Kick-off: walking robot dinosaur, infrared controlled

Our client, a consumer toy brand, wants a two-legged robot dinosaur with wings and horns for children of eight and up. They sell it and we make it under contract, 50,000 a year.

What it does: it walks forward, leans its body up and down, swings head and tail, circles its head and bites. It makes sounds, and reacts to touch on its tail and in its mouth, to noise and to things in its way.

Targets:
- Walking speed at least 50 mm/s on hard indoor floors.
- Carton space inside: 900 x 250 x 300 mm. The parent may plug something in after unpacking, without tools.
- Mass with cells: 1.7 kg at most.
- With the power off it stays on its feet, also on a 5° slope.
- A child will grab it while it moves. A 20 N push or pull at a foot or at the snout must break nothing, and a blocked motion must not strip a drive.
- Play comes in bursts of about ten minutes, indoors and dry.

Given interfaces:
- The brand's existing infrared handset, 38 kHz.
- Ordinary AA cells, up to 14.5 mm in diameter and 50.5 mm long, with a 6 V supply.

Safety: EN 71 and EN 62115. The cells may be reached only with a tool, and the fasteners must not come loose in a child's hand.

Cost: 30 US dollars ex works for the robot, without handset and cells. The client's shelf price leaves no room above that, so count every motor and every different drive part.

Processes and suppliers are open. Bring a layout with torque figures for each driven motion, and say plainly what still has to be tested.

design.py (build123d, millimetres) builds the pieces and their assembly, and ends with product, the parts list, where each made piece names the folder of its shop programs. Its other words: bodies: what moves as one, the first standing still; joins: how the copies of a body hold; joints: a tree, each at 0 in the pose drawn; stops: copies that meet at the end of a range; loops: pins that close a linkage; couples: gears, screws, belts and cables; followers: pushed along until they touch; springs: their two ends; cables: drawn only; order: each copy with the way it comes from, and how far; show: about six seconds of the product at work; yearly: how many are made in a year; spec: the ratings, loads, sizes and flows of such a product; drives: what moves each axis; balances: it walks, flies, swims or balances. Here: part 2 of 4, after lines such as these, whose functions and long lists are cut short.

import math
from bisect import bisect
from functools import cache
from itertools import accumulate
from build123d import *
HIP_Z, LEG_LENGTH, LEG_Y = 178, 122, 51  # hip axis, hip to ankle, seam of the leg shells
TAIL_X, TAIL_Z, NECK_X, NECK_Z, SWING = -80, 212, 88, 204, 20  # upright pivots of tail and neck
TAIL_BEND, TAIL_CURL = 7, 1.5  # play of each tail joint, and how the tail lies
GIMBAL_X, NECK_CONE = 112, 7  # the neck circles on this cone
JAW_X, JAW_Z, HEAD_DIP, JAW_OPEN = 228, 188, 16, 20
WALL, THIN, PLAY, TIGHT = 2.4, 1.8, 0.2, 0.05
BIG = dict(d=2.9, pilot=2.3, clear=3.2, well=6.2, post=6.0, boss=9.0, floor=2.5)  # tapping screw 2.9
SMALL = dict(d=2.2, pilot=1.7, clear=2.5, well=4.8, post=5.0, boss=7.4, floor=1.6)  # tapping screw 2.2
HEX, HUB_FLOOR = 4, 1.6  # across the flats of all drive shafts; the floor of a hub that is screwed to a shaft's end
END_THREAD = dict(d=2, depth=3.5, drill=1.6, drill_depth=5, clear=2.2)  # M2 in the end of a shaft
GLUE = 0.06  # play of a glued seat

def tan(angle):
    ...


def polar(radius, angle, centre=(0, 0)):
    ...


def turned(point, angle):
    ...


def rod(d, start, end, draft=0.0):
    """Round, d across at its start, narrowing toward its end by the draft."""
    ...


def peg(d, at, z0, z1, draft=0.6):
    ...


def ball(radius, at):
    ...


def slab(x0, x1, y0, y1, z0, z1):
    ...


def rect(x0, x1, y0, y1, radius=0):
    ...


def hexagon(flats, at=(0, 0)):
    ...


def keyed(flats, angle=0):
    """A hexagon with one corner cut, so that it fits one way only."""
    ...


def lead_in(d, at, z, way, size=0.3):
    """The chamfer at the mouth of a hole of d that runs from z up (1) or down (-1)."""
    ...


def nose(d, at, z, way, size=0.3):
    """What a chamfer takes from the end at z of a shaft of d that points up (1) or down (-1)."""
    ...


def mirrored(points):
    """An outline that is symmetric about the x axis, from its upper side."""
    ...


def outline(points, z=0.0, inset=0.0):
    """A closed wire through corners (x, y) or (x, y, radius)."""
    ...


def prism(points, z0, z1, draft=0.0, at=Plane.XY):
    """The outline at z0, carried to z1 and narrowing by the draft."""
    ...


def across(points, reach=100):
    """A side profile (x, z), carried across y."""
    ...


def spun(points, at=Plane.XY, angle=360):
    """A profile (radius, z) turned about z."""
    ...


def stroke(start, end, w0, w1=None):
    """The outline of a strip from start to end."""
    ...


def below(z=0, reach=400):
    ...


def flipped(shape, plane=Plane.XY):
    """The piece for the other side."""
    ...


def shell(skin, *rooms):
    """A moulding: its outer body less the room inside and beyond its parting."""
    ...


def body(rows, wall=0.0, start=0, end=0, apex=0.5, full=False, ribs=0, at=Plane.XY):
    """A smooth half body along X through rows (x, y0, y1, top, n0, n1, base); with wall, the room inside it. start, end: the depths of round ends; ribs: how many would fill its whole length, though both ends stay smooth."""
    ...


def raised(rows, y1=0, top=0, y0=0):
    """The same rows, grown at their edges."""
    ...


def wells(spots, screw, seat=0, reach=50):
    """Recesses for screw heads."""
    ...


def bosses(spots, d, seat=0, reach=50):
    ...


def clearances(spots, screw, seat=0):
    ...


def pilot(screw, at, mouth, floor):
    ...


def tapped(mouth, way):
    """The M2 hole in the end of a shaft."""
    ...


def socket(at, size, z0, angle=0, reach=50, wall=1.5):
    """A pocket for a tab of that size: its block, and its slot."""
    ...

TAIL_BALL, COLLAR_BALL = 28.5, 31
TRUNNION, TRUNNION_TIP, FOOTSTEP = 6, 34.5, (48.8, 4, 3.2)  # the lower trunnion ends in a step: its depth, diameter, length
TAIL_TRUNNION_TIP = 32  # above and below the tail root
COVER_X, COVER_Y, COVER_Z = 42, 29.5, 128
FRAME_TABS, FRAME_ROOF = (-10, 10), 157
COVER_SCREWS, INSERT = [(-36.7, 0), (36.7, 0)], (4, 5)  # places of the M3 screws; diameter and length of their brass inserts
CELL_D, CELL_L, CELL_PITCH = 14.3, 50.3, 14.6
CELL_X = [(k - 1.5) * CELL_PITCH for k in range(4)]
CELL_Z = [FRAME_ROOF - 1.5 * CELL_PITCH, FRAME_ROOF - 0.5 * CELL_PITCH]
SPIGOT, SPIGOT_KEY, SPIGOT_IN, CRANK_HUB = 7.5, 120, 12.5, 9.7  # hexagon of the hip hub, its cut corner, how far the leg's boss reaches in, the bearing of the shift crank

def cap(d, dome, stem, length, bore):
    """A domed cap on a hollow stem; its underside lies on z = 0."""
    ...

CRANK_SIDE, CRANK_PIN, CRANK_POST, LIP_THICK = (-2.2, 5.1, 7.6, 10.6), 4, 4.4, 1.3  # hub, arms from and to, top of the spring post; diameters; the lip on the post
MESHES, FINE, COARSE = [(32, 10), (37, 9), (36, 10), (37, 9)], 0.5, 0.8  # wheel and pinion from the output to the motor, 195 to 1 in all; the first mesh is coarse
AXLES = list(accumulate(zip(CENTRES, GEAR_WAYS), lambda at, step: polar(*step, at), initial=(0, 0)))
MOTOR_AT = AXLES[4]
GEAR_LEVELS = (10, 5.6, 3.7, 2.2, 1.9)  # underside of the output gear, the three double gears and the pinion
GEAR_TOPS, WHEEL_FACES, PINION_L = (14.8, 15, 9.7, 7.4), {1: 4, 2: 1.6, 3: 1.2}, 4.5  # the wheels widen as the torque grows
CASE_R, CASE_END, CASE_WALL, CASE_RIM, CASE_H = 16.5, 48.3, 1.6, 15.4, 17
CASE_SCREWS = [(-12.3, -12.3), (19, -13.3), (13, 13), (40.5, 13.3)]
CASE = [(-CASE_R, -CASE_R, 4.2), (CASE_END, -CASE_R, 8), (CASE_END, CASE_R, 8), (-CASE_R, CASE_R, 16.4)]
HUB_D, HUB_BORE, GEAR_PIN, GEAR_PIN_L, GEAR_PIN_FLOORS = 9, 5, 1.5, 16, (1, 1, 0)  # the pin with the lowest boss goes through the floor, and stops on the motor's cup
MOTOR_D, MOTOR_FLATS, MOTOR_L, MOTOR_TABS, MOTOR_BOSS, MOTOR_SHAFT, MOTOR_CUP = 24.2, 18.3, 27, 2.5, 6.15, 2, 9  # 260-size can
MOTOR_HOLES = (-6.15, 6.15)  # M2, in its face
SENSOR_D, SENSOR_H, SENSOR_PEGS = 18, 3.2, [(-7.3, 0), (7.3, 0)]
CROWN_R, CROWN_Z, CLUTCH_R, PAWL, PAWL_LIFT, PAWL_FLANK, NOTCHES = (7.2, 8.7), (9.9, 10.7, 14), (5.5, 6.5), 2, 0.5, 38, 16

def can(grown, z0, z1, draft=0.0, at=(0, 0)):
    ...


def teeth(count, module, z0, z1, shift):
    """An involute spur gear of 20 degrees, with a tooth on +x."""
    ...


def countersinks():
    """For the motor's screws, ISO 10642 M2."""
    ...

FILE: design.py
def make_gear_case():
    with BuildPart() as case:
        add(prism(CASE, CASE_RIM, 0, 0.6))
        add(prism([(x - math.copysign(CASE_WALL - 0.3, x), y - math.copysign(CASE_WALL - 0.3, y), r - 1.3) for x, y, r in CASE], CASE_RIM, CASE_WALL, 0.6), mode=Mode.SUBTRACT)
        add([peg(5.7, at, CASE_RIM, 1, -0.6) for at in CASE_SCREWS])
        add(can(1.4, 0, -MOTOR_CUP, 0.6, MOTOR_AT) & prism(rect(0, 60, -14.3, 20), 0, -MOTOR_CUP, 0.6))
        add(can(0.2, -MOTOR_CUP, 0, 0.6, MOTOR_AT), mode=Mode.SUBTRACT)
        add([peg(3.3, at, level - PLAY, 1, -0.6) for at, level in zip(AXLES[1:4], GEAR_LEVELS[1:4])])
        add(peg(HUB_D + 3, (0, 0), 4, 1, -0.6))
        add([peg(HUB_D + PLAY, (0, 0), 0, 4, 0), peg(MOTOR_BOSS + 0.1, MOTOR_AT, 0, CASE_WALL, 0), *countersinks()], mode=Mode.SUBTRACT)
        add([peg(GEAR_PIN - 0.02, at, floor, 8, 0) for at, floor in zip(AXLES[1:4], GEAR_PIN_FLOORS)], mode=Mode.SUBTRACT)
        add([lead_in(GEAR_PIN - 0.02, at, level - PLAY, -1) for at, level in zip(AXLES[1:4], GEAR_LEVELS[1:4])], mode=Mode.SUBTRACT)
        add([pilot(SMALL, at, CASE_RIM, 3) for at in CASE_SCREWS], mode=Mode.SUBTRACT)
    return case.part


def make_gear_lid():
    with BuildPart() as lid:
        add(prism(CASE, CASE_RIM, CASE_H, 1))
        add([peg(3.6, at, CASE_RIM, top + PLAY) for at, top in zip(AXLES[1:4], GEAR_TOPS[1:])] + [peg(3.6, at, CASE_H, CASE_H + 1.1, 5) for at in AXLES[1:4]])
        add(peg(HUB_D + 3, (0, 0), CASE_RIM, GEAR_TOPS[0] + PLAY))
        add([peg(1.6, at, CASE_H, CASE_H + 2, 0) for at in SENSOR_PEGS])
        add([peg(GEAR_PIN + 0.13, at, floor + GEAR_PIN_L + 0.1, 7, -0.55) for at, floor in zip(AXLES[1:4], GEAR_PIN_FLOORS)], mode=Mode.SUBTRACT)
        add([peg(HUB_D + PLAY, (0, 0), 14, CASE_H, 0), *(peg(SMALL["clear"], at, CASE_RIM, CASE_H, 0) for at in CASE_SCREWS)], mode=Mode.SUBTRACT)
        add([lead_in(GEAR_PIN + 0.2, at, top + PLAY, 1, 0.35) for at, top in zip(AXLES[1:4], GEAR_TOPS[1:])] + [lead_in(HUB_D + PLAY, (0, 0), GEAR_TOPS[0] + PLAY, 1)], mode=Mode.SUBTRACT)
    return lid.part


def make_pinion():
    with BuildPart() as pinion:
        add(teeth(MESHES[3][1], FINE, 0, PINION_L, 0.3))
        add([peg(MOTOR_SHAFT - 0.08, (0, 0), 0, PINION_L, 0), lead_in(MOTOR_SHAFT - 0.08, (0, 0), 0, 1)], mode=Mode.SUBTRACT)  # pressed over the knurl until it is flush with the shaft's end
    return pinion.part


def double_gear(axle, module):
    face, height = WHEEL_FACES[axle], GEAR_TOPS[axle] - GEAR_LEVELS[axle]
    with BuildPart() as gear:
        add(teeth(MESHES[axle][0], FINE, 0, face, -0.3))
        add(teeth(MESHES[axle - 1][1], module, face, height, 0.3))
        add([peg(GEAR_PIN + 0.1, (0, 0), 0, height, 0), lead_in(GEAR_PIN + 0.1, (0, 0), 0, 1)], mode=Mode.SUBTRACT)
        if face > 2:
            add(spun([(2.2, 0), (6.6, 0), (6.55, face - 2), (2.25, face - 2)]), mode=Mode.SUBTRACT)
    return gear.part


def make_first_gear():
    return double_gear(3, FINE)


def make_second_gear():
    return double_gear(2, FINE)


def make_third_gear():
    return double_gear(1, COARSE)


def pawl(angle, root):
    """The outline of a pawl, and of the notch that it lies in."""
    bore, half = CROWN_R[1] + PLAY / 2, PAWL / 2
    return [turned(p, angle) for p in mirrored([(bore + PAWL_LIFT, half - (PAWL_LIFT + 0.1) * tan(PAWL_FLANK)), (bore - 0.1, half), (root, half)])]


def make_output_gear():
    low, high, web = GEAR_LEVELS[0], GEAR_TOPS[0], CROWN_Z[2]
    with BuildPart() as gear:
        add(teeth(MESHES[0][0], COARSE, low, high, -0.3))
        add([peg(2 * CROWN_R[1] + PLAY, (0, 0), low, web, 0), peg(HUB_D + 0.4, (0, 0), web, high, 0)], mode=Mode.SUBTRACT)
        add([prism(pawl(k * 360 / NOTCHES, CROWN_R[1] - 0.4), low, web) for k in range(NOTCHES)], mode=Mode.SUBTRACT)
    return gear.part


def make_clutch_spring():
    high = CROWN_Z[2] - CROWN_Z[1] - 0.3
    with BuildPart() as spring:
        add(spun(rect(*CLUTCH_R, 0, high)))
        add([prism(pawl(angle, sum(CLUTCH_R) / 2), 0, high) for angle in (0, 180)])
    return spring.part


def output_hub(spigot, bore):
    (inner, outer), (low, floor, top) = CROWN_R, CROWN_Z
    with BuildPart() as hub:
        add(spun([(0, low), (outer, low), (outer - 0.04, top - 0.3), (outer - 0.3, top), (inner + 0.03, top), (inner, floor), (0, floor)]))
        add(prism(rect(-outer - 1, outer + 1, -PAWL / 2 - 0.05, PAWL / 2 + 0.05), floor, top + 1, -0.6), mode=Mode.SUBTRACT)
        add([peg(HUB_D, (0, 0), 4.2, 0.2, 0) - nose(HUB_D, (0, 0), 0.2, -1), peg(HUB_D + 2.4, (0, 0), low, 4.2), peg(HUB_D + 0.1, (0, 0), floor, CASE_H, 0.55)])
        add(prism(keyed(SPIGOT), CASE_H, CASE_H + spigot, 0.6))
        add(bore, mode=Mode.SUBTRACT)
    return hub.part


def make_hip_hub():
    """Hollow, so that the shift shaft turns clear of it."""
    return output_hub(14.3, peg(HUB_BORE + 0.7, (0, 0), 0, 32, 0.55))


def make_output_hub():
    """Its hexagon grips the shaft at the waist, and props it at both ends."""
    end = SENSOR_H + 0.3
    return output_hub(end, [*(prism(hexagon(HEX - 0.08), CROWN_Z[0], z, -0.55) for z in (0, CASE_H + end)), lead_in(HEX + 0.1, (0, 0), CASE_H + end, -1, 0.5)])


def make_motor():
    with BuildPart() as motor:
        add([can(0, 0, 5 - MOTOR_L), can(-0.4, 5 - MOTOR_L, -MOTOR_L)])
        add([peg(MOTOR_BOSS, (0, 0), 0, 1.6, 0), peg(6, (0, 0), -MOTOR_L, -MOTOR_L - 1.5, 0)])
        add([slab(x - 0.2, x + 0.2, -1.2, 1.2, -MOTOR_L - MOTOR_TABS, -MOTOR_L) for x in (-8, 8)])  # terminals
        add([peg(MOTOR_SHAFT + 0.04, (0, 0), -3, 2, 0), *(peg(2, (x, 0), -3.5, 0, 0) for x in MOTOR_HOLES)], mode=Mode.SUBTRACT)
    return motor.part


def make_motor_shaft():
    with BuildPart() as shaft:
        add(peg(MOTOR_SHAFT, (0, 0), -2.9, GEAR_LEVELS[4] + PINION_L, 0))
    return shaft.part


def make_position_sensor():
    with BuildPart() as case:
        add(peg(SENSOR_D, (0, 0), 0, SENSOR_H, 0))
        add(slab(7, 12, -3, 3, 0, 2))  # solder tags
        add([peg(11.1, (0, 0), 0, SENSOR_H, 0), *(peg(1.6 + GLUE, at, 0, 2.2, 0) for at in SENSOR_PEGS)], mode=Mode.SUBTRACT)
        add(peg(12.4, (0, 0), 1, 2.2, 0), mode=Mode.SUBTRACT)
    return case.part


def make_sensor_rotor():
    """With its key toward the tags it stands in the middle of its track."""
    with BuildPart() as rotor:
        add([peg(11, (0, 0), 0.1, SENSOR_H - 0.1, 0), peg(12.3, (0, 0), 1.1, 2.1, 0)])
        add(prism(keyed(SPIGOT + 0.04), 0, SENSOR_H), mode=Mode.SUBTRACT)
    return rotor.part


def hex_bar(length, *holes):
    with BuildPart() as bar:
        add(prism(hexagon(HEX), 0, length))
        for hole in holes:
            add(hole, mode=Mode.SUBTRACT)
    return bar.part


SHIFT_SHAFT, TAIL_SHAFT = 2 * (LEG_Y + CRANK_SIDE[2] - HUB_FLOOR), (187, 236)


def make_shift_shaft():
    return hex_bar(SHIFT_SHAFT, *tapped((0, 0, 0), (0, 0, 1)), *tapped((0, 0, SHIFT_SHAFT), (0, 0, -1)))


def make_tail_shaft():
    return hex_bar(TAIL_SHAFT[1] - TAIL_SHAFT[0])


# ---------------------------------------------------------------- frame and swing linkage, in the robot's coordinates
HIP_BOX_Y, SWING_BOX_Z, SWING_BOX_TURN, NECK_BOX_X = 17, 197, -20, 63
BAY_X, BAY_Y, EYELET = 2 * CELL_PITCH + 0.3, 29.3, 3
FRAME_POSTS, FRAME_JOINT, TOP_Z = [(23.5, -25), (23.5, 25), (-23.5, -25)], 195, HIP_Z + CASE_END + 0.1
LEVER = 13
BAR_SLANT = math.degrees(math.asin(2 * LEVER / (NECK_X - TAIL_X)))
BAR_ENDS = (polar(LEVER, 90 - BAR_SLANT, (TAIL_X, 0)), polar(LEVER, -90 - BAR_SLANT, (NECK_X, 0)))
BAR_LENGTH, BAR_Z, BAR_PEGS, BAR_EYE, SWING_SPRING = math.dist(*BAR_ENDS), (222.8, 225.3), (24, 134), 4.5, 30.5
FORK_TOP, SWING_SPRING_Z = BAR_Z[1] + 2.6, 218.6  # the springs lie under the bar, and the frame top between them and the board
BOARD_AT, BOARD_SIZE, BOARD_HOLES = (-5, 0, 231.4), (92, 38), [(-42.5, -15.5), (42.5, 15.5), (-42.5, 15.5), (42.5, -15.5)]
SWING_MOUNTS = [(TAIL_X + x, y) for x, y in (turned(CASE_SCREWS[k], SWING_BOX_TURN) for k in (1, 3))]


def on_bar(along):
    return polar(along, -BAR_SLANT, BAR_ENDS[0])


SPRING_WAYS, POST_RIB = (4, 184), (9, 1.5)  # from each stud toward the post of its spring; length and thickness of the gusset behind the post
SPRING_POSTS = [polar(SWING_SPRING, angle, on_bar(along)) for along, angle in zip(BAR_PEGS, SPRING_WAYS)]


def frame_holes(side):
    """For the eyelets of the contacts."""
    return [rod(EYELET - TIGHT, (x, side * 60, z), (x, side * (BAY_Y - 0.5), z)) for x in CELL_X for z in CELL_Z]


def make_frame():
    """The box for the cells, open below, with the cradles of three gearboxes on its roof."""
    roof, floor = FRAME_ROOF + 2, COVER_Z + 0.2
    with BuildPart() as frame:
        add(prism(rect(-BAY_X - 2.3, BAY_X + 2.3, -BAY_Y - 2.2, BAY_Y + 2.2, 2.5), roof, floor, 0.6))
        add([prism(rect(x - 5, x + 5, -38.7, 38.7), FRAME_ROOF + 0.1, roof - 0.1) for x in FRAME_TABS])
        add([prism(rect(*sorted((math.copysign(BAY_X + 1, x), x)), -1, 1), roof, floor, 0.3) for x, _ in COVER_SCREWS] + [peg(7.8, at, roof, COVER_Z) for at in COVER_SCREWS])
        for side in (-1, 1):
            add([prism(rect(x - 1, x + 1, side * y - 1.4, side * y + 1.4), roof, 171, 0.6) for x in (-CASE_R - 1.2, CASE_R + 1.2) for y in (19, 30)])  # hip cradles
            add(prism(rect(-CASE_R - 1, CASE_R + 1, side * 25 - 0.9, side * 25 + 0.9), roof, HIP_Z - CASE_R - 0.05, 0.6))
            add(prism(rect(-12, 12, side * 15.9 - 1, side * 15.9 + 1), roof, 168, 0.6))
            add(prism(rect(-30, -20, side * 9.8 - 1, side * 9.8 + 1), roof, 168, 0.6))  # cradle of the shift gearbox
        add([prism(rect(x - 0.9, x + 0.9, -9.5, 9.5), roof, HIP_Z - CASE_R - 0.05, 0.6) for x in (-25, 0)])
        add([peg(8.6, at, roof, FRAME_JOINT, 1.2) for at in FRAME_POSTS])
        add(prism(rect(-BAY_X, BAY_X, -BAY_Y, BAY_Y, 0.5), FRAME_ROOF, floor - 1, -0.6), mode=Mode.SUBTRACT)
        add([peg(4.8, at, FRAME_ROOF, FRAME_JOINT - 14, 1.2) for at in FRAME_POSTS], mode=Mode.SUBTRACT)
        add([pilot(BIG, at, FRAME_JOINT, FRAME_JOINT - 12) for at in FRAME_POSTS], mode=Mode.SUBTRACT)
        for at in COVER_SCREWS:
            add([peg(INSERT[0], at, COVER_Z, COVER_Z + INSERT[1], 0), peg(3.3, at, COVER_Z + INSERT[1], COVER_Z + 10), peg(3.8, at, roof, COVER_Z + 12)], mode=Mode.SUBTRACT)
        add(frame_holes(-1) + frame_holes(1), mode=Mode.SUBTRACT)
    return frame.part


def post_gusset(at, angle):
    (length, thick), tip = POST_RIB, SWING_SPRING_Z + 1
    rib = prism(rect(0, length, -thick / 2, thick / 2), TOP_Z, tip, 0.6) & across([(0, TOP_Z), (length, TOP_Z), (SMALL["post"] / 2, tip), (0, tip)])
    return Pos(*at) * Rot(0, 0, angle) * rib


def make_frame_top():
    top, x0, y0 = TOP_Z + 2, *BOARD_AT[:2]
    posts = [(x0 + x, y0 + y) for x, y in BOARD_HOLES]
    with BuildPart() as plate:
        add(prism([(-72, -23.5, 4), (-58, -23.5, 4), (-52, -19, 4), (-31, -19, 4), (-28, -30.2, 4), (28.6, -30.2, 4), (30, -19, 4), (41, -19, 3), (41, 19, 3), (30, 19, 4), (28.6, 30.2, 4), (-20, 30.2, 4), (-26, 19, 4), (-52, 19, 4), (-56, -8, 4), (-72, -14, 4)], TOP_Z, top, 1))
        add([peg(BIG["boss"], at, FRAME_JOINT, TOP_Z, -0.6) for at in FRAME_POSTS] + [peg(SMALL["boss"], at, SWING_BOX_Z + CASE_H, TOP_Z, -0.6) for at in SWING_MOUNTS])
        for side in (-1, 1):
            for way in (-1, 1):  # ribbed cheeks take the torque of the hip gearboxes
                add(prism([(way * (CASE_R + 0.1 + x), side * y) for x, y in ((0, 17.3), (2, 17.3), (2, 19.6), (7, 19.6), (7, 21.5), (0, 21.5))], TOP_Z, 212, 0.6))
            add(prism(rect(-12, 12, side * 15.9 - 1, side * 15.9 + 1), TOP_Z, 223.8, 0.6))
        add([prism(rect(-26.5, -24.5, -8, 0), TOP_Z, HIP_Z + CASE_R + 0.1, 0.6), prism(rect(-28.5, -22.5, -5, -3), TOP_Z, HIP_Z + CASE_R + 0.1, 0.6)])  # holds the shift gearbox down
        add(prism(rect(-44, -42, 3, 12), TOP_Z, BAR_Z[1] + 0.3))  # keeps the bar on its pin
        add([peg(SMALL["post"], at, end, root, -0.6) for at in posts for end, root in ((BOARD_AT[2], top), (TOP_Z - 2.2, TOP_Z))])
        add([peg(SMALL["post"], at, SWING_SPRING_Z + 0.6, TOP_Z, -0.6) for at in SPRING_POSTS])
        add([post_gusset(at, angle) for at, angle in zip(SPRING_POSTS, SPRING_WAYS)])
        add([peg(BIG["well"], at, FRAME_JOINT + BIG["floor"], top, -0.6) for at in FRAME_POSTS] + [peg(SMALL["well"], at, SWING_BOX_Z + CASE_H + SMALL["floor"], top, -0.6) for at in SWING_MOUNTS], mode=Mode.SUBTRACT)
        add(clearances(FRAME_POSTS, BIG, FRAME_JOINT) + clearances(SWING_MOUNTS, SMALL, SWING_BOX_Z + CASE_H), mode=Mode.SUBTRACT)
        add([pilot(SMALL, at, BOARD_AT[2], TOP_Z - 0.7) for at in posts] + [pilot(SMALL, at, SWING_SPRING_Z, TOP_Z) for at in SPRING_POSTS], mode=Mode.SUBTRACT)
    return plate.part


def make_swing_crank():
    """Die-cast zinc, on the tail shaft; its pin lies on +y."""
    with BuildPart() as crank:
        add(prism([(-4.8, -4.6, 4), (4.8, -4.6, 4), (3.6, LEVER + 3.5, 3), (-3.6, LEVER + 3.5, 3)], 4.7, 1.2, 1))
        add([peg(8.4, (0, 0), 1.2, 0, 0), peg(3.05, (0, LEVER), 4.7, 10.4) - nose(2.94, (0, LEVER), 10.4, 1)])
        add([prism([turned(p, BAR_SLANT) for p in hexagon(HEX + 0.13)], 0, 4.7, 0.6), lead_in(HEX, (0, 0), 0, 1, 0.5)], mode=Mode.SUBTRACT)
    return crank.part


BAR_HOLES = {0: 3 + PLAY, **dict.fromkeys(BAR_PEGS, 3 - TIGHT), BAR_LENGTH: 3 + PLAY}  # for the crank's pin, the studs of the springs and the collar's pin
BAR_STEPS = ((BAR_LENGTH, (-3, -6)), *((x, (6, 3, -3, -6)) for x in BAR_PEGS[::-1]), (0, (6, 3)))
BAR_EDGE = mirrored([(BAR_LENGTH + BAR_EYE, BAR_EYE, 4), *((x + step, BAR_EYE if abs(step) < 4 else 2.5, 2) for x, steps in BAR_STEPS for step in steps), (-BAR_EYE, BAR_EYE, 4)])


def make_coupling_bar():
    """Steel: the clutch slips when it pushes with 65 N, and it buckles at 490."""
    thick = BAR_Z[1] - BAR_Z[0]
    with BuildPart() as bar:
        add(prism(BAR_EDGE, 0, thick))
        add([peg(d, (x, 0), 0, thick, 0) for x, d in BAR_HOLES.items()], mode=Mode.SUBTRACT)
    return bar.part


# ---------------------------------------------------------------- neck collar: z forward from the pivot, x down, y to the left
GIMBAL_AT, COLLAR_END, COLLAR_WEB, COLLAR_BORE = GIMBAL_X - NECK_X, 29, 12, 22.9
COLLAR_SEAT, COLLAR_SCREWS = NECK_BOX_X + CASE_H - NECK_X, [CASE_SCREWS[0], CASE_SCREWS[2]]
COLLAR_PIN = (BAR_ENDS[1][1], BAR_ENDS[1][0] - NECK_X)  # y and z of the bar's pin
GIMBAL_R, GIMBAL_IN, GIMBAL_PIN, GIMBAL_PIN_L = 22.4, 18.5, 3, 7
NECK_STOP = 17.8  # lugs that the gimbal meets 1.5 degrees past its cone; sideways, the wings of the yoke meet the gimbal


def trunnions(root):
    step, d, length = FOOTSTEP
    return [rod(TRUNNION, (-root, 0, 0), (-TRUNNION_TIP, 0, 0)), rod(TRUNNION, (root, 0, 0), (step, 0, 0)), rod(d, (step, 0, 0), (step + length, 0, 0))]


@cache
def collar_skin():
    with BuildPart() as skin:
        add([ball(COLLAR_BALL, (0, 0, 0)) & slab(-40, 40, -40, 40, 0, 19), peg(2 * COLLAR_BALL + 1, (0, 0), -4, 0, 0)])
        add(spun([(0, 10), (25.5, 10), (25, GIMBAL_AT), (24.4, COLLAR_END), (0, COLLAR_END)]))
        add(trunnions(25))
        add([peg(SMALL["boss"] + 1, at, COLLAR_SEAT - 1, 0, 0) for at in COLLAR_SCREWS] + [slab(-26, -14, -20, -7, -7, 0)])
        add(peg(2 * COLLAR_BORE, (0, 0), COLLAR_WEB + 2, COLLAR_END, -0.6), mode=Mode.SUBTRACT)
        add(wells(COLLAR_SCREWS, SMALL, COLLAR_SEAT, COLLAR_WEB + 2), mode=Mode.SUBTRACT)
        add([prism(rect(*sorted((side * 19, side * 23.6)), -1.3, 1.3), COLLAR_WEB + 1.5, NECK_STOP, 0.6) for side in (-1, 1)])
    return skin.part


@cache
def collar_room():
    y, z = COLLAR_PIN
    with BuildPart() as room:
        add(spun([(0, -10), (29, -10), (28.8, 0), (28, 6), (26, COLLAR_WEB), (0, COLLAR_WEB)]))
        add(spun([(0, -60), (90, -60), (90, 0), (COLLAR_BALL, 0), (COLLAR_BALL - 0.3, -4), (0, -4)]))
        add(trunnions(30), mode=Mode.SUBTRACT)
        add(prism(rect(-17.5, -14, -14.5, -10), COLLAR_PIN[1] - 3.5, 13, -0.6), mode=Mode.SUBTRACT)
        add(bosses(COLLAR_SCREWS, SMALL["boss"], COLLAR_SEAT, 13), mode=Mode.SUBTRACT)
        for x0, x1 in ((BAR_Z[0] - 2.2, BAR_Z[0] - 0.25), (BAR_Z[1] + 0.25, FORK_TOP)):  # fork for the bar
            add(prism(rect(NECK_Z - x1, NECK_Z - x0, y - 4, y + 4), z - 3.5, 13, -0.6), mode=Mode.SUBTRACT)
        add(clearances(COLLAR_SCREWS, SMALL, COLLAR_SEAT))
        add([peg(12, (0, 0), 0, COLLAR_WEB + 2), *(peg(11, at, 0, COLLAR_WEB + 2) for at in ((-8, 13), (8, -13)))])  # for the rod and the harness
    return room.part


def collar_holes():
    y, z = COLLAR_PIN
    return [rod(GIMBAL_PIN + PLAY, (0, side * 50, GIMBAL_AT), (0, side * 21, GIMBAL_AT)) for side in (-1, 1)] + [rod(3 - TIGHT, (-50, y, z), (NECK_Z - FORK_TOP + 7.7, y, z))]


def make_collar():
    return shell(collar_skin(), collar_room(), *collar_holes())


def gimbal_holes():
    return [rod(GIMBAL_PIN - TIGHT, (*polar(40, angle), 0), (*polar(GIMBAL_IN - 1, angle), 0)) for angle in range(0, 360, 90)]


def make_gimbal():
    with BuildPart() as ring:
        add(spun([(GIMBAL_IN + 0.1, -3), (GIMBAL_R - 0.3, -3), (GIMBAL_R, 0), (GIMBAL_R - 0.3, 3), (GIMBAL_IN + 0.1, 3), (GIMBAL_IN, 0)]))
        add(gimbal_holes(), mode=Mode.SUBTRACT)
    return ring.part


# the carrier: z forward from the gimbal's centre, x down
ROD_D, ROD_AT, ROD_HEAD, ROD_FLATS, ROD_L, ROD_THREAD = 3, [(-9, -11), (-9, 11)], 8, 5.5, 90, 7  # two tie rods draw yoke, rings and head plate together
YOKE_PLATE, YOKE_END, HEAD_PLATE, CAM_AT, CAM_R = (6, 9), 20, (92, 95), (95.3, 99.8), (5, 9.5)
HARNESS_AT = (12, 0)
PLATE_TAB, PLATE_SIDE = (-11, 5, 19.8), 15  # the tabs that go into the skull: top, bottom, reach; the plate's half width


def bolt_pockets():
    """They keep the heads of the tie rods from turning."""
    return [prism(hexagon(ROD_FLATS + PLAY, at), YOKE_PLATE[0] - 1, ROD_HEAD) for at in ROD_AT]


def make_neck_rod():
    """A tie rod with a hexagon head, and M3 on its tip."""
    with BuildPart() as bolt:
        add([prism(hexagon(ROD_FLATS), 0, ROD_HEAD - YOKE_PLATE[0]), peg(ROD_D, (0, 0), -ROD_L, 0, 0)])
    return bolt.part


def yoke_holes():
    return [rod(GIMBAL_PIN + PLAY, (side * 40, 0, 0), (side * 13, 0, 0)) for side in (-1, 1)]

def make_yoke():
    low, high = YOKE_PLATE
    with BuildPart() as yoke:
        add(prism(mirrored([(18.2, 4, 1), (5, 6, 3), (1, 20, 2), (-5, 20, 2), (-13, 15, 3), (-18.2, 4, 1)]), low, high, 1))
        add([prism(rect(*sorted((side * 14.6, side * 18.15)), -3.6, 3.6, 0.5), low, -3.5, 0.6) for side in (-1, 1)])
        add([peg(6.6, at, high, YOKE_END) for at in ROD_AT])
        add([peg(7, (0, 0), low, high, 0), *(peg(ROD_D + 0.1, at, ROD_HEAD, YOKE_END, -0.6) for at in ROD_AT), *bolt_pockets(), *yoke_holes()], mode=Mode.SUBTRACT)
    return yoke.part


CRANK_ROD = (GIMBAL_X - NECK_BOX_X - 1, CAM_AT[1] - HUB_FLOOR, 20)  # before and after the bend, radius of the bend
CRANK_WAY = Vector(-math.sin(math.radians(NECK_CONE)), 0, math.cos(math.radians(NECK_CONE)))


def make_crank_rod():
    """Hexagon bar along z, bent at the origin toward -x, and tempered to a spring: it bears 28 N on the snout."""
    before, after, radius = CRANK_ROD
    with BuildPart() as bar:
        with BuildLine(Plane.XZ) as path:
            FilletPolyline((0, -before), (0, 0), polar(after, 90 + NECK_CONE), radius=radius)
        sweep(Face(outline(hexagon(HEX), -before)), path.wire())
        add(tapped(CRANK_WAY * after, -CRANK_WAY), mode=Mode.SUBTRACT)
    return bar.part


def make_head_plate():
    (low, high), (top, bottom, reach) = HEAD_PLATE, PLATE_TAB
    with BuildPart() as plate:
        add([prism(rect(-13.5, 8, -PLATE_SIDE, PLATE_SIDE, 1), low, high), prism(rect(top, bottom, -reach, reach, 1), low, high)])
        add([peg(6.6, at, low, RINGS[2]["web"] + 2) for at in ROD_AT])
        add([peg(8 + PLAY, (0, 0), low, high, 0), *(peg(ROD_D + 0.1, at, high, RINGS[2]["web"], -0.55) for at in ROD_AT)], mode=Mode.SUBTRACT)
    return plate.part


CAM_LOBE = 150  # opens the mouth when the head is low and to the left


def cam_socket():
    return prism(hexagon(HEX + 0.08), HEAD_PLATE[0] - 2, CRANK_ROD[1], 0.6)


def make_jaw_cam():
    base, lobe = CAM_R
    with BuildPart() as cam:
        with BuildSketch(Plane.XY.offset(CAM_AT[0])):
            with BuildLine():
                CenterArc((0, 0), base, 0, 360)
                CenterArc(polar(lobe - 3.5, 180 + CAM_LOBE), 3.5, 0, 360)
            make_hull()
        extrude(amount=CAM_AT[1] - CAM_AT[0])
        add(peg(8, (0, 0), HEAD_PLATE[0] - 2, CAM_AT[0], 0))
        add([cam_socket(), lead_in(HEX, (0, 0), HEAD_PLATE[0] - 2, 1, 0.5), peg(END_THREAD["clear"], (0, 0), CRANK_ROD[1], CAM_AT[1], 0)], mode=Mode.SUBTRACT)
        add(prism([(-4.3, 0), (-2.6, -1), (-2.6, 1)], CAM_AT[1] - 0.4, CAM_AT[1]), mode=Mode.SUBTRACT)  # timing mark: it points the way that the rod is bent
    return cam.part


# neck rings: x forward from the gimbal's centre, y up, z to the right
RINGS = [dict(low=-35, high=31, half=29.5, rear=(4.8, -5), front=(24.3, 30), web=20, notch=-7, lips=(6, 6.5)),
         dict(low=-34.5, high=27.5, half=28, rear=(25.5, 31), front=(50.5, 60.5), web=46, notch=6, lips=(4, 3)),
         dict(low=-33.5, high=24.5, half=26.5, rear=(52, 61.5), front=(73, 88.5), web=68, notch=4, lips=(4, 3))]
RING_SPAN = (-36, 34)  # the heights at which the ends of a ring are given


def ring_body(ring, x0, x1, grown=(0, 0), lip=0):
    rows = [(x, ring["low"] - g - 0.3 * bool(lip), ring["high"] + g + lip, ring["half"] + g + 1.5 * bool(lip), 2.7, 2.15) for x, g in zip((x0, x1), grown)]
    return body(rows, apex=0.47, full=True)


def ring_edge(ring, end, y):
    return ring[end][0] + (ring[end][1] - ring[end][0]) * (y - RING_SPAN[0]) / (RING_SPAN[1] - RING_SPAN[0])


@cache
def ring_skin(k):
    ring = RINGS[k]
    lip, rim = ring["lips"]
    saddle = [(ring_edge(ring, "rear", ring["notch"]) + rim + 3, ring["notch"], 1), (ring_edge(ring, "front", ring["notch"]) - 5, ring["notch"], 1), (ring_edge(ring, "front", 45) - 1.5, 45), (ring_edge(ring, "rear", 45) + 2, 45)]
    with BuildPart() as sunk:
        add([prism(saddle, 0, side * 36, -1.5) for side in (-1, 1)])
        add(ring_body(ring, -20, 100), mode=Mode.SUBTRACT)
    with BuildPart() as skin:
        add(ring_body(ring, min(ring["rear"]) - 5, max(ring["front"]) + 2, lip=lip))
        add(sunk.part, mode=Mode.SUBTRACT)
    return skin.part


@cache
def ring_room(k, end):
    """The inside behind or before the web, which threads on the rods."""
    ring, way = RINGS[k], 1 if end == "front" else -1
    web = ring["web"] + 2 * (way > 0)
    far = web + 60 * way
    with BuildPart() as room:
        add(ring_body(ring, *((web, far) if way > 0 else (far, web)), (-2, -1.2)[::way]))
        add(prism([(ring_edge(ring, end, -70), -70), (far + 20 * way, -70), (far + 20 * way, 70), (ring_edge(ring, end, 70), 70)], -70, 70))
        if way < 0:
            add([rod(6.8, (web + 0.5, -x, y), (RINGS[k - 1]["web"] + 2, -x, y), 0.6) for x, y in ROD_AT if k], mode=Mode.SUBTRACT)
            add([rod(ROD_D + 0.3, (web, -x, y), (far, -x, y), -0.5) for x, y in ROD_AT])
            add([rod(ROD_D + 0.1, (web + 2, -x, y), (web, -x, y)) for x, y in ROD_AT])
            add([rod(9, (web + 2, 0, 0), (web - 1, 0, 0)), rod(15, (web + 2, -HARNESS_AT[0] - 2, 0), (web - 1, -HARNESS_AT[0] - 2, 0))])
    return room.part


def neck_ring(k):
    return shell(ring_skin(k), ring_room(k, "rear"), ring_room(k, "front"))


def make_neck_ring_1():
    return neck_ring(0)


def make_neck_ring_2():
    return neck_ring(1)


def make_neck_ring_3():
    return neck_ring(2)


# ---------------------------------------------------------------- head: x along the mouth from the jaw's pivot, y up, z outward
SKULL = [(-48, -17, 44, 27.5, 2.4, 2.2), (-30, -17.5, 44, 27, 2.8, 2.4), (-5, -17.5, 46, 25, 3, 2.7), (15, -17, 46, 24, 3, 2.7), (35, -17, 44, 21.5, 3, 2.7), (55, -16, 36, 15.5, 3, 2.7), (72, -14, 24, 10.5, 3, 2.7), (80, -12, 16, 8, 3, 2.7)]
SKULL_REAR, THROAT_END, BROW_START = ((-33, -17), (-45, 45)), -3, -29
BROW = [(-96, 57), (-75, 49), (-55, 47), (-29, 39), (0, 33.5), (30, 29), (55, 17), (72, 6.5), (80, 1.5), (95, 0)]  # where crest and horns part from the skull
EYE, EYE_D, EYE_OUT = (28.5, 17), 14, 22.5
WRINKLES = [((12.5, 16, 20, 25, 31), 160, 55), ((14, 19, 24, 29), -42, 30)]  # grooves round the eye, behind and before it: radii, first angle, sweep
CHEEK_R, CHEEK_OUT, CHEEK_IN, CHEEK_STEM = 14, 25.5, 20.2, 10
SKULL_SCREW, LEVER_POST, JAW_SPRING = (-24, 2), (2, 27), ((18, -7.5), (18, 24))  # the spring hangs from a post across the skull into an eye of the jaw
LEVER_HUB, CAM_KEEPER = 4, CAM_AT[1] + 3.8  # half the length of the jaw lever's hub; a post that keeps the crank rod in its gear
SPEAKER_AT, SPEAKER_D, SPEAKER_H = (-18, -10), 28, 5
BOARD_RIB = (12.2, 13.8, 20, 37.28, 11)  # carries head board and dome: from x, to x, from y, to y, half width
PALATE_SCREWS, PALATE_SWITCH = (45, 66), 55.5


def in_head(along, up=0):
    """A place on the neck carrier, in the head's side view."""
    x, z = turned((along, up), NECK_CONE)
    return turned((GIMBAL_X + x - JAW_X, NECK_Z + z - JAW_Z), HEAD_DIP)


def along_brow(x):
    k = min(max(bisect([p[0] for p in BROW], x), 1), len(BROW) - 1)
    (x0, y0), (x1, y1) = BROW[k - 1], BROW[k]
    return y0 + (y1 - y0) * (x - x0) / (x1 - x0)


def brow_side(far, lift=0.0):
    """The face between the brow line and the height far."""
    line = Edge.make_spline([(x, y + lift) for x, y in BROW])
    return Face(Wire([line, *Wire.make_polygon([line @ 1, (BROW[-1][0], far), (BROW[0][0], far), line @ 0], close=False).edges()]))


def board_rib(z0, z1):
    return prism(rect(*BOARD_RIB[:4]), z0, z1, -0.6)


@cache
def skull_skin(right):
    with BuildPart() as skin:
        add(body(SKULL, apex=0.4))
        add([spun(rect(r - 0.4, r + 0.4, 9, 30), Plane((*EYE, 0), x_dir=(*polar(1, first), 0)), sweep) - body(SKULL, 0.35, apex=0.4) for radii, first, sweep in WRINKLES for r in radii], mode=Mode.SUBTRACT)
        add(prism([(-17, 19, 3), (0, 18, 20), (22, 25, 0.4), (-2, 36), (-24, 40)], 10, 30, 2) & body(raised(SKULL, 0.6, 2), apex=0.4))  # ridge of the temple
        add(spun([(0, 12), (CHEEK_R + 0.6, 12), (CHEEK_R, CHEEK_OUT, 2), (0, CHEEK_OUT)]))
        add(spun([(0, 14), (EYE_D / 2 + 3, 14), (EYE_D / 2 + 1.5, EYE_OUT + 0.6, 1), (0, EYE_OUT + 0.6)], Plane((*EYE, 0))))
        add(body([(8, 1, 8, 25.3, 6, 3), (35, -1, 6, 22.4, 6, 3), (55, -1, 4, 16.8, 6, 3), (76, -1, 2.5, 10.4, 6, 3)]))  # upper lip
        add(prism(rect(BOARD_RIB[0] - 1, BOARD_RIB[1] + 1, along_brow(BOARD_RIB[0]) - 0.8, BOARD_RIB[3] + 1), BOARD_RIB[4], 45, -0.6), mode=Mode.SUBTRACT)
        add([peg(CHEEK_STEM + 0.04 + GLUE, (0, 0), CHEEK_OUT, 15), peg(EYE_D + 0.18 + GLUE, EYE, EYE_OUT + 2.5, 15), *wells([SKULL_SCREW] * right, SMALL)], mode=Mode.SUBTRACT)
    return skin.part


@cache
def skull_room(right):
    (x0, y0), (x1, y1) = SKULL_REAR
    top, bottom, _ = PLATE_TAB
    block, slot = socket(in_head(sum(HEAD_PLATE) / 2, -(top + bottom) / 2), (HEAD_PLATE[1] - HEAD_PLATE[0], bottom - top), PLATE_SIDE + 0.1, NECK_CONE + HEAD_DIP, wall=WALL)
    x, y = SPEAKER_AT
    with BuildPart() as room:
        add(body(SKULL, 2, apex=0.4))
        add([block, *(prism(rect(x + k - 0.7, x + k + 0.7, y - 1.8, y + 4.4), 7.5, 30, -0.6) for k in (-8, 0, 8))], mode=Mode.SUBTRACT)  # take the head plate and the speaker
        add(bosses([SKULL_SCREW], SMALL["boss" if right else "post"], -0.5) + bosses([(0, 0)], CHEEK_STEM + 4, CHEEK_IN) + bosses([EYE], EYE_D + 3, EYE_OUT - 4)
            + bosses([LEVER_POST], 6, LEVER_HUB + PLAY) + bosses([JAW_SPRING[1]], 3, -0.5) + bosses([in_head(CAM_KEEPER)], 3.4, -0.5), mode=Mode.SUBTRACT)
        add([slot(28) & body(SKULL, 2, apex=0.4), spun([(0, -0.35), (SPEAKER_D / 2 + 0.15, -0.1), (SPEAKER_D / 2 + 0.15, 2.7), (0, 2.95)], Plane((x, y, 0), z_dir=(0, 1, 0)))])
        add([prism(rect(x + k * 4 - 0.8, x + k * 4 + 0.8, -30, y - 2.5), -1, 7, 0.6) for k in range(-2, 3)])  # grille in the throat
        add(prism([(x0 + 4, y0 - 20), (x1 - 4, y1 + 20), (-70, 65), (-70, -37)], -1, 40, 0.6))
        add(prism([(THROAT_END, -40), (95, -40), (95, 0.23), (CHEEK_R + 1, 0.23), (CHEEK_R + 1, -CHEEK_R - 1, 14), (THROAT_END, -CHEEK_R - 1)], -1, 40, 0.6))
        add(prism(rect(THROAT_END, 30, -30, 0), -1, CHEEK_IN, 0.6))
        add(Solid.extrude(brow_side(70, -0.28).moved(Location((0, 0, -1))), (0, 0.45, 40)) & prism(rect(BROW_START, 100, -10, 80), -1, 40, 0.6))
        add(board_rib(-0.5, 42), mode=Mode.SUBTRACT)
        add(below())
        if right:
            add(clearances([SKULL_SCREW], SMALL) + [peg(2.9, LEVER_POST, 0, 18)])
        else:
            add(peg(3.04, LEVER_POST, LEVER_HUB + 0.5, -LEVER_HUB - 3.5), mode=Mode.SUBTRACT)
            add(pilot(SMALL, SKULL_SCREW, -1, 17.5))
    return room.part


@cache
def skull_half(right):
    with BuildPart() as skin:
        add(skull_skin(right))
        add([] if right else peg(4, LEVER_POST, 0, -LEVER_HUB - 4.5, 0))
    return skin.part


def make_skull_right():
    return shell(skull_half(True), skull_room(True))


def make_skull_left():
    return flipped(shell(skull_half(False), skull_room(False)))


# crest, dome, palate: x along the mouth, y to the left, z up
CREST = [(-28.8, 21, 46), (-12, 23.5, 47), (8, 24.5, 46.5), (32, 21.5, 43.5), (55, 16, 35.5), (72, 11, 25), (82, 7.5, 17), (85.5, 5.8, 3.5)]  # half width, top
HORN = [(-86, 33, 1.5, 2), (-79, 33, 4.6, 4.4), (-71, 33, 5.2, 5.4), (-64, 32.5, 3.6, 4.2), (-52, 31.5, 5.2, 5.6), (-29, 28, 6.4, 10), (0, 23.5, 6.6, 15), (25, 19, 6, 16.5), (48, 13, 4, 16.5), (60, 9.5, 2, 14)]  # middle, half width, height over the brow
DOME_AT, DOME_SIZE, DOME_WALL, DIVIDER = (5, 0, 39), (33, 16.5, 15), 1.5, (-20, 26, 1.6)
HEAD_BOARD, HEAD_BOARD_SCREWS = (7, 0, DOME_AT[2] - 1.6), [(-15, -16.4), (-15, 16.4)]
NOSTRIL, NOSTRIL_SPLAY, NOSTRIL_HOLE = (76, 9.2, 10), 30, (3.1, 5)  # on each flank of the snout; the two beams part by twice this angle; diameter and depth
SCALE = 3.3  # radius of the scales on the forehead


def dome_body(grown=0.0):
    long, wide, high = DOME_SIZE
    with BuildPart() as lump:
        with BuildSketch(Plane.XY.offset(high - wide)):
            Ellipse(long + grown, wide + grown)
            Rectangle(3 * long, 2 * wide, align=(Align.CENTER, Align.MIN), mode=Mode.INTERSECT)
        revolve(axis=Axis((0, 0, high - wide), (1, 0, 0)))
    return lump.part.solid().rotate(Axis((0, 0, high - wide), (1, 0, 0)), -90)


def crest_body(wall=0.0):
    return body([(x, -half, half, top, 3, 3, along_brow(x) - 2) for x, half, top in CREST], wall)


def horn(side, wall=0.0):
    rows = [(x, side * y - half, side * y + half, along_brow(x) + high, 2.4, 2.4, along_brow(x) - 3) for x, y, half, high in HORN]
    return body(rows[4:8], wall) & prism(rect(-48, 22, -50, 50), 20, 70, 2) if wall else body(rows, ribs=30)


def scales():
    """Six-sided plates on the forehead."""
    forehead, plates = crest_body(), []
    for row in range(6):
        for y in [(k + row % 2 / 2) * SCALE * 1.9 for k in range(-2, 2)]:
            if abs(y) < 8.5 - 0.9 * row:
                spot, way = max(forehead.find_intersection_points(Axis((43.5 + row * SCALE * 1.75, y, 0), (0, 0, 1))), key=lambda hit: hit[0].Z)
                plates.append(Solid.extrude(Plane(spot + way * 0.5, x_dir=way.cross(Vector(1, 0, 0)), z_dir=way).location * Face(outline([p[::-1] for p in hexagon(SCALE * 1.65)])), (0, 0, -2.2)))
    return plates


def under_brow():
    return Plane.XZ.location * Solid.extrude(brow_side(-40).moved(Location((0, 0, -70))), (0, 0, 140))


@cache
def crest_skin():
    with BuildPart() as skin:
        add(crest_body() & across([(CREST[0][0] + 0.1, -10), (CREST[-1][0] - 0.1, -10), (CREST[-1][0] - 1.3, 60), (CREST[0][0] + 0.6, 60), (CREST[0][0] + 0.1, 30)]))
        add([horn(-1), horn(1)])
        add(scales())
        add(slab(PALATE_SWITCH, PALATE_SCREWS[1], -1.5, 1.5, 2, along_brow(PALATE_SWITCH) + 1))
        add([peg(7, (x, 0), -1, along_brow(x) + 2, 0) for x in PALATE_SCREWS] + [prism(rect(BROW_START - 4, BROW_START + 1, -4, 4), 36.5, 40.6, 1)])  # the tongue goes under the skull
    return skin.part


@cache
def crest_room():
    with BuildPart() as room:
        add(crest_body(2) & prism(rect(BROW_START + 0.5, 84, -30, 30), 0, 60, 2.5))
        add([dome_body(GLUE).moved(Location(DOME_AT)), under_brow(), horn(-1, 3), horn(1, 3)])
        add([peg(SMALL["post"], (x, 0), 0.1, 50, -0.6) for x in PALATE_SCREWS] + [peg(SMALL["post"], at, DOME_AT[2], 50, -0.6) for at in HEAD_BOARD_SCREWS], mode=Mode.SUBTRACT)
        add(prism(rect(PALATE_SWITCH + 1.2, PALATE_SCREWS[1], -0.6, 0.6), TACT_H - 0.8 + TIGHT, 50, -0.6), mode=Mode.SUBTRACT)  # backs the palate switch
        add([pilot(SMALL, (x, 0), -1, 19) for x in PALATE_SCREWS] + [pilot(SMALL, at, DOME_AT[2] - 1, DOME_AT[2] + 5.4) for at in HEAD_BOARD_SCREWS])
    return room.part


def nostril(side):
    x, y, z = NOSTRIL
    return Plane((x, side * y, z), x_dir=(0, 0, 1), z_dir=(*polar(1, side * NOSTRIL_SPLAY), 0))


def crest_holes():
    return [nostril(side).location * peg(NOSTRIL_HOLE[0], (0, 0), -NOSTRIL_HOLE[1], 10, 0) for side in (-1, 1)]


def make_crest():
    return shell(crest_skin(), crest_room(), *crest_holes())


def make_divider():
    """An opaque wall between the two receivers, in its side view: it stands on the board, and its back shows in the slot of the dome."""
    (long, wide, high), (rear, front, thick) = DOME_SIZE, DIVIDER
    with BuildPart() as wall:
        with BuildSketch():
            for grown, x0, x1 in ((0.3, rear, front), (-DOME_WALL - PLAY, rear - 3, front + 2)):
                with BuildSketch(mode=Mode.PRIVATE) as arc:
                    with Locations((0, high - wide)):
                        Ellipse(long + grown, wide + grown)
                    Polygon((x0, 0), (x1, 0), (x1, 2 * high), (x0, 2 * high), align=None, mode=Mode.INTERSECT)
                add(arc.sketch)
            with Locations((HEAD_BOARD[0] - DOME_AT[0] + (HEAD_PLUGS["harness"][0] + HEAD_PLUGS["palate"][0]) / 2, 0)):
                Rectangle(8, 2.6, mode=Mode.SUBTRACT)  # clears the pins of two sockets
        extrude(amount=thick)
    return wall.part


def dome_room():
    rear, front, thick = DIVIDER
    with BuildPart() as room:
        add(dome_body(-DOME_WALL))
        add(prism(rect(rear - 0.3, front + 0.3, -thick / 2 - 0.25, thick / 2 + 0.25), 0.5, DOME_SIZE[2] + 1, 0.6))
        add(below())
    return room.part


def make_dome():
    return shell(dome_body(), dome_room())


def make_eye():
    with BuildPart() as lens:
        with BuildSketch(Plane.XZ):
            with BuildLine():
                Polyline((0, 1.2), (1.51, 1.2), (1.57, -4), (3, -4), (3.05, -0.6), (5.45, -0.6), (5.5, -4), (EYE_D / 2 - 0.3, -4), (EYE_D / 2 - 0.03, -3.6), (EYE_D / 2 + 0.015, 0.3))
                TangentArc((0, 3), (EYE_D / 2 + 0.015, 0.3), tangent=(1, 0))
                Line((0, 3), (0, 1.2))
            make_face()
        revolve(axis=Axis.Z)
    return lens.part


def make_cheek_cap():
    """Its stem is the jaw's pivot and holds a microphone."""
    with BuildPart() as part:
        add(cap(23, 2.8, CHEEK_STEM, 8.4, 6 + GLUE))
        add(peg(1.2, (0, 0), 4, 0), mode=Mode.SUBTRACT)  # sound hole
    return part.part


LIP = [(37, 18.6), (55, 15.5), (72, 10.5), (79, 7.5)]  # half widths of the mouth
TOOTH_PITCH = 8
TACT, TACT_H, PLUNGER_D, PLUNGER_OUT, TACT_TRAVEL = 6, 3.5, 3.5, 2.5, 0.25  # tactile switch 6 x 6 x 6


def tooth_row(first, inset, z0, z1):
    spots = [(x, LIP[0][1] - inset - (x - LIP[0][0]) * 0.25) for x in range(first, 75, TOOTH_PITCH)]
    return [peg(3.6, (x, side * y), z0, z1, math.degrees(math.atan(1.3 / abs(z1 - z0)))) for x, y in spots for side in (-1, 1)]


def make_palate():
    """Upper teeth; it clamps the skull under the crest and carries the mouth switch."""
    with BuildPart() as plate:
        add(prism(mirrored([(x, y, 2) for x, y in reversed(LIP)]), 0, -THIN, 1))
        add(tooth_row(41, 2.6, -THIN, -6.3))
        add(prism(rect(PALATE_SWITCH - 4.4, PALATE_SWITCH + 4.4, -4.4, 4.4), 0, 2.5))
        add([slab(PALATE_SWITCH - 2.98, PALATE_SWITCH + 2.98, -2.98, 2.98, -0.8, 3), peg(4, (PALATE_SWITCH, 0), -2, 0, 0)], mode=Mode.SUBTRACT)
        add([peg(SMALL["clear"], (x, 0), -2, 0, 0) for x in PALATE_SCREWS], mode=Mode.SUBTRACT)
    return plate.part


# lower jaw: x along the mouth, y to the right, z down
JAW = [(-15, 19.8, 14), (5, 19.8, 18), (25, 20.5, 22), (45, 18, 22.5), (62, 14.5, 20.5), (80, 10, 17.5)]  # half width, depth
JAW_RIM, JAW_EAR, JAW_ARM = (1, 33, 8), 7.5, 8.5  # depth of the rim behind and before the corner of the mouth
TONGUE_Z, TONGUE_SCREWS, CHIN_SWITCH, CHIN_FLOOR = 8.4, (40, 62), 51, 20.1


def jaw_body(wall=0.0):
    return body([(x, -half, half, deep, 3.6, 3.6, -9) for x, half, deep in JAW[:-1]] + [(JAW[-1][0] + 3, -JAW[-1][1], JAW[-1][1], JAW[-1][2], 3.6, 3.6, -9)], wall, end=10)


@cache
def jaw_skin():
    with BuildPart() as skin:
        add(jaw_body())
        add(prism([(14, -11, 3), (58, -7, 5), (58, 7, 5), (14, 11, 3)], 15, 32) - jaw_body(0.4), mode=Mode.SUBTRACT)  # chin plate
        add(across([(-20, 2.5), (-7, 2.5), (-4, JAW_EAR, 3), (3, JAW_EAR + 1, 2), (11, 32), (-20, 32)]), mode=Mode.SUBTRACT)
    return skin.part


@cache
def jaw_room():
    near, corner, far = JAW_RIM
    with BuildPart() as room:
        add(jaw_body(2))
        add(across([(-40, 0), (-JAW_ARM - 2.5, 0), (-JAW_ARM - 2.4, -2.5), (-7.5, -2.5), (-4.5, -JAW_EAR, 3), (4.5, -JAW_EAR, 4), (10, near, 1), (corner, near), (corner + 3, far, 2), (120, far), (120, -40), (-40, -40)]))
        add(prism(rect(-40, -JAW_ARM - 2.4, -40, 40), -1, 4, 1))
        add([peg(SMALL["post"], (x, 0), TONGUE_Z + THIN, 30, -0.6) for x in TONGUE_SCREWS] + [prism(rect(x - 1, x + 1, -3, 3), -z - 2.5, 30, -0.6) for x, z in JAW_SPRING[:1]], mode=Mode.SUBTRACT)
        add(prism(rect(CHIN_SWITCH - 4.4, CHIN_SWITCH + 4.4, -4.4, 4.4), CHIN_FLOOR - 3, 30, -0.6), mode=Mode.SUBTRACT)
        add([slab(CHIN_SWITCH - 2.98, CHIN_SWITCH + 2.98, -2.98, 2.98, 15, CHIN_FLOOR), peg(4, (CHIN_SWITCH, 0), CHIN_FLOOR, 28, 0)])
        add([pilot(SMALL, (x, 0), TONGUE_Z, TONGUE_Z + THIN + 7.5) for x in TONGUE_SCREWS])
    return room.part


def jaw_holes():
    """The pivots, and the eyes of cable and spring."""
    x, z = JAW_SPRING[0]
    eye = rod(5, (-50, 0, -z), (x - 3, 0, -z)).fuse(rod(2, (x - 3, 0, -z), (x + 1.6, 0, -z)))
    return [rod(CHEEK_STEM + 2 * PLAY, (0, side * 50, 0), (0, side * 16, 0)) for side in (-1, 1)] + [rod(1.2, (-JAW_ARM, -50, 0), (-JAW_ARM, -16, 0)), eye]


def make_jaw():
    return shell(jaw_skin(), jaw_room(), *jaw_holes())


def make_lower_teeth():
    with BuildPart() as plate:
        add(prism(mirrored([(76, 3, 2), (71, 6.6, 2), (55, 11.6, 2), (34, 15.6, 2)]), -THIN, 0, 1))
        add(tooth_row(37, 5.4, 0, 5))
        add(peg(2.4, (CHIN_SWITCH + 1.7, 0), -THIN, TONGUE_Z + TACT_H - CHIN_FLOOR + TIGHT))  # backs the chin switch
        add([peg(SMALL["clear"], (x, 0), -2, 0, 0) for x in TONGUE_SCREWS], mode=Mode.SUBTRACT)
    return plate.part


# jaw lever, in the head's side view
LEVER_NOSE_R, LEVER_PULL, LEVER_PEG, LEVER_SWING = 2.5, (-18, 30), 13, 9.6
LEVER_NOSE = in_head(CAM_AT[0] + 2.6, CAM_R[0] + LEVER_NOSE_R)


def make_jaw_lever():
    with BuildPart() as lever:
        add([prism(stroke(LEVER_NOSE, LEVER_PULL, 3.6), -1.5, 1.5), prism(stroke(LEVER_PULL, LEVER_POST, 4.8, 6.4), -1.5, 1.5)])
        add([peg(d, at, -1.5, 1.5, 0) for d, at in ((2 * LEVER_NOSE_R, LEVER_NOSE), (5.4, LEVER_PULL))])
        add([peg(7, LEVER_POST, -1.5, side * LEVER_HUB) for side in (-1, 1)])
        add(peg(5.3, LEVER_PULL, -1.5, -LEVER_PEG))  # a screw in its end clamps the jaw cable, and sets its length
        add([peg(3 + PLAY, LEVER_POST, -LEVER_HUB, LEVER_HUB, 0), pilot(SMALL, LEVER_PULL, -LEVER_PEG, 7.5 - LEVER_PEG)], mode=Mode.SUBTRACT)
    return lever.part


# ---------------------------------------------------------------- tail: x forward from each segment's pivot, z up from its seam
TAIL_PIVOTS, TAIL_END, TAIL_LAP, TAIL_STEP = [0, -68, -110, -151, -191, -229], -287, 7, 0.5  # from the root pivot; each seam lies one step higher
TAIL_SIZES = [((26, 29, 31), (19.5, 22.5, 24)), ((18.5, 21, 23.5), (16, 19.5, 19.5)), ((15.8, 18.5, 19.5), (14, 18, 16.5)),
              ((13.8, 17, 16.5), (12.3, 16, 13.5)), ((12.2, 15, 13.5), (10.8, 13, 11.5)), ((10.7, 12, 11.5), (8.8, 9, 10))]  # half width, height, depth: front and rear
TAIL_ROOT = [(-50, 21.5, 25, 26), (-30, 25, 28, 29.5), (-23, 27, 29, 30.5), (-19, 23.8, 25.5, 27.5), (-15, 21.5, 22.5, 24)]
TAIL_SLEEVES = [0, 13, 11, 9.5, 7.5, 6, 4.2]  # half heights of the eyes; the last is the tip's
TAIL_POST, TAIL_EYE, TAIL_LIP, ROOT_SCREW, TAIL_WIRE = 5, 8.6, 2, (-31, 0), 6.6
TAIL_BUTTONS = [(-52, 21, 23), (-29.5, 17, 18.1), (-27.5, 17, 15.8)]  # place, diameter, seat
BUTTON_STEM, BUTTON_GAP, BUTTON_GRIP, TAIL_BOARD = 6, 0.9, 2, (11, 20)
BUTTON_FLANGES = (18.6, 14.8, 12.5)  # from the middle: they lie behind the wall, so that no button comes off


def tail_span(k):
    """The front and rear faces of a segment, and its post."""
    post = (TAIL_PIVOTS + [TAIL_END + TAIL_LAP])[k + 1] - TAIL_PIVOTS[k]
    return -TAIL_LAP - 0.1 - TAIL_SIZES[k - 1][1][0] * tan(TAIL_BEND) if k else -15, post - TAIL_LAP, post


def tail_rows(k, upper):
    front, rear, _ = tail_span(k)
    rows = [(rear - 1, *TAIL_SIZES[k][1]), *(TAIL_ROOT if k == 0 else [(front + 1, *TAIL_SIZES[k][0])])]
    return [(x, -half, half, high if upper else deep, *((2.2, 2.2) if upper else (2.6, 2.6))) for x, half, high, deep in rows]


def eye_bore(k, way):
    """It follows the draft of its post through both halves, with 0.25 of play."""
    high = TAIL_SLEEVES[k]
    return peg(TAIL_POST + 0.25 - 2 * (high - way) * tan(0.6), (0, 0), -1, high, 0.6 * way)


@cache
def tail_skin(k, upper):
    front, rear, post = tail_span(k)
    rows, eye, seat = tail_rows(k, upper), TAIL_SLEEVES[k], TAIL_SLEEVES[k + 1] + PLAY - TAIL_STEP * (k < 5)
    with BuildPart() as skin:
        if upper:
            first, high = (front - 4 if k else -27), rows[0][3]
            saddle = across([(first - 2, high * 0.45, 1), (first + 1, 40), (rear + 2, 40), (rear + 5, high * 0.7, 1)])
            add(body(raised(rows, 0.5, TAIL_LIP, 0.5)) - (saddle - body(rows)))
        else:
            add(body(raised(rows, 0.5, 0.3, 0.5)))
        if k:
            add(prism(rect(front, 20, -30, 30), -1, 40, -1), mode=Mode.SUBTRACT)
            add([prism(rect(front - 1, -3, -1.2, 1.2), -1, eye, 0.6), peg(TAIL_EYE, (0, 0), -1, eye)])
            add([eye_bore(k, -1)] * upper, mode=Mode.SUBTRACT)
        else:
            add(ball(TAIL_BALL, (0, 0, 0)) & prism([(-17, -40), (-2, -40), (-2, -6), (6, -6, 5), (6, 6, 5), (-2, 6), (-2, 40), (-17, 40)], -2, 40, 0.6))
            add(peg(TRUNNION + 0.1, (0, 0), TAIL_BALL - 2, TAIL_TRUNNION_TIP))  # runs in the torso
        if k < 3:
            x, d, out = TAIL_BUTTONS[k]
            add([spun([(0, 8), (d / 2 + 2, 8), (d / 2 + 1, out - 0.25), (0, out)], Plane((x, 0, 0), z_dir=(0, side, 0))) for side in (-1, 1)])
        if upper:
            add(peg(TAIL_POST + 1, (post, 0), 0, -seat - 2, 0))
        else:
            add(wells([(post, 0)], SMALL, seat) + wells([ROOT_SCREW] * (k == 0), SMALL), mode=Mode.SUBTRACT)
    return skin.part


@cache
def tail_room(k, upper):
    front, rear, post = tail_span(k)
    rows, step = tail_rows(k, upper), TAIL_STEP * (k < 5)
    seat, shoulder = TAIL_SLEEVES[k + 1] + PLAY - step, TAIL_SLEEVES[k + 1] + PLAY + step
    with BuildPart() as room:
        if k:
            add(body(rows, 1.6) & prism(rect(-90, front - THIN, -30, 30), -2, 40, 1))
            add(rod(3.6, (front - 3, TAIL_WIRE, 0), (front + 1, TAIL_WIRE, 0)) if k < 3 else [])
            add([] if upper else eye_bore(k, 1))
        else:
            box = SWING_BOX_Z - TAIL_Z
            add([body(rows, THIN), ball(TAIL_BALL - THIN, (0, 0, 0)), prism(rect(-2.5, 20, -30, 30), -1, 18 if upper else 0.4 - box, 1)])
            add(bosses([(0, 0)], 8.4, BAR_Z[0] - TAIL_Z if upper else 0.3 - box) + bosses([ROOT_SCREW], SMALL["post" if upper else "boss"], -0.5), mode=Mode.SUBTRACT)
            add(prism(hexagon(HEX + 0.02), abs(TAIL_SHAFT[upper] - TAIL_Z) + 0.3, 5, -0.6))
            add(peg(3, (0, 0), 22, TAIL_TRUNNION_TIP - 1.6))
            add(pilot(SMALL, ROOT_SCREW, -1, 17) if upper else clearances([ROOT_SCREW], SMALL))
        if k < 3:
            x = TAIL_BUTTONS[k][0]
            block, slot = socket((x, 0), (TAIL_BOARD[0], 1.6), 7)
            add(block, mode=Mode.SUBTRACT)
            add([slot(TAIL_BOARD[1] / 2 + PLAY), *(rod(BUTTON_STEM + 0.4, (x, side * 7, 0), (x, side * 26, 0)) for side in (-1, 1))])
        add(prism(rect(rear - 20, rear, -30, 30), -1, 40, 0.6))
        add(below())
        if upper:
            add([peg(TAIL_POST + 0.3, (post, 0), shoulder, 40, -0.6), peg(TAIL_POST, (post, 0), shoulder, -seat), prism(rect(post - 0.5, post + 0.5, -4.2, 4.2), shoulder, 40, -0.6)], mode=Mode.SUBTRACT)
            add(pilot(SMALL, (post, 0), -seat - 1, min(17 - seat, shoulder + 2)))
        else:
            add(bosses([(post, 0)], SMALL["boss"], seat), mode=Mode.SUBTRACT)
            add(clearances([(post, 0)], SMALL, seat))
    return room.part


def tail_half(k, upper):
    half = shell(tail_skin(k, upper), tail_room(k, upper))
    return half if upper else flipped(half)


def make_tail_upper_1():
    return tail_half(0, True)


def make_tail_lower_1():
    return tail_half(0, False)


def make_tail_upper_2():
    return tail_half(1, True)


def make_tail_lower_2():
    return tail_half(1, False)


def make_tail_upper_3():
    return tail_half(2, True)


def make_tail_lower_3():
    return tail_half(2, False)


def make_tail_upper_4():
    return tail_half(3, True)


def make_tail_lower_4():
    return tail_half(3, False)


def make_tail_upper_5():
    return tail_half(4, True)


def make_tail_lower_5():
    return tail_half(4, False)


def make_tail_upper_6():
    return tail_half(5, True)


def make_tail_lower_6():
    return tail_half(5, False)


TIP = [(-122, 2.2, 2.5, -1.5), (-115, 3.2, 3.6, -2.2), (-70, 5, 5.5, -4), (-22, 7, 7, -6.8), (-7.8, 7.8, 9.5, -7.5)]  # half width, top, underside
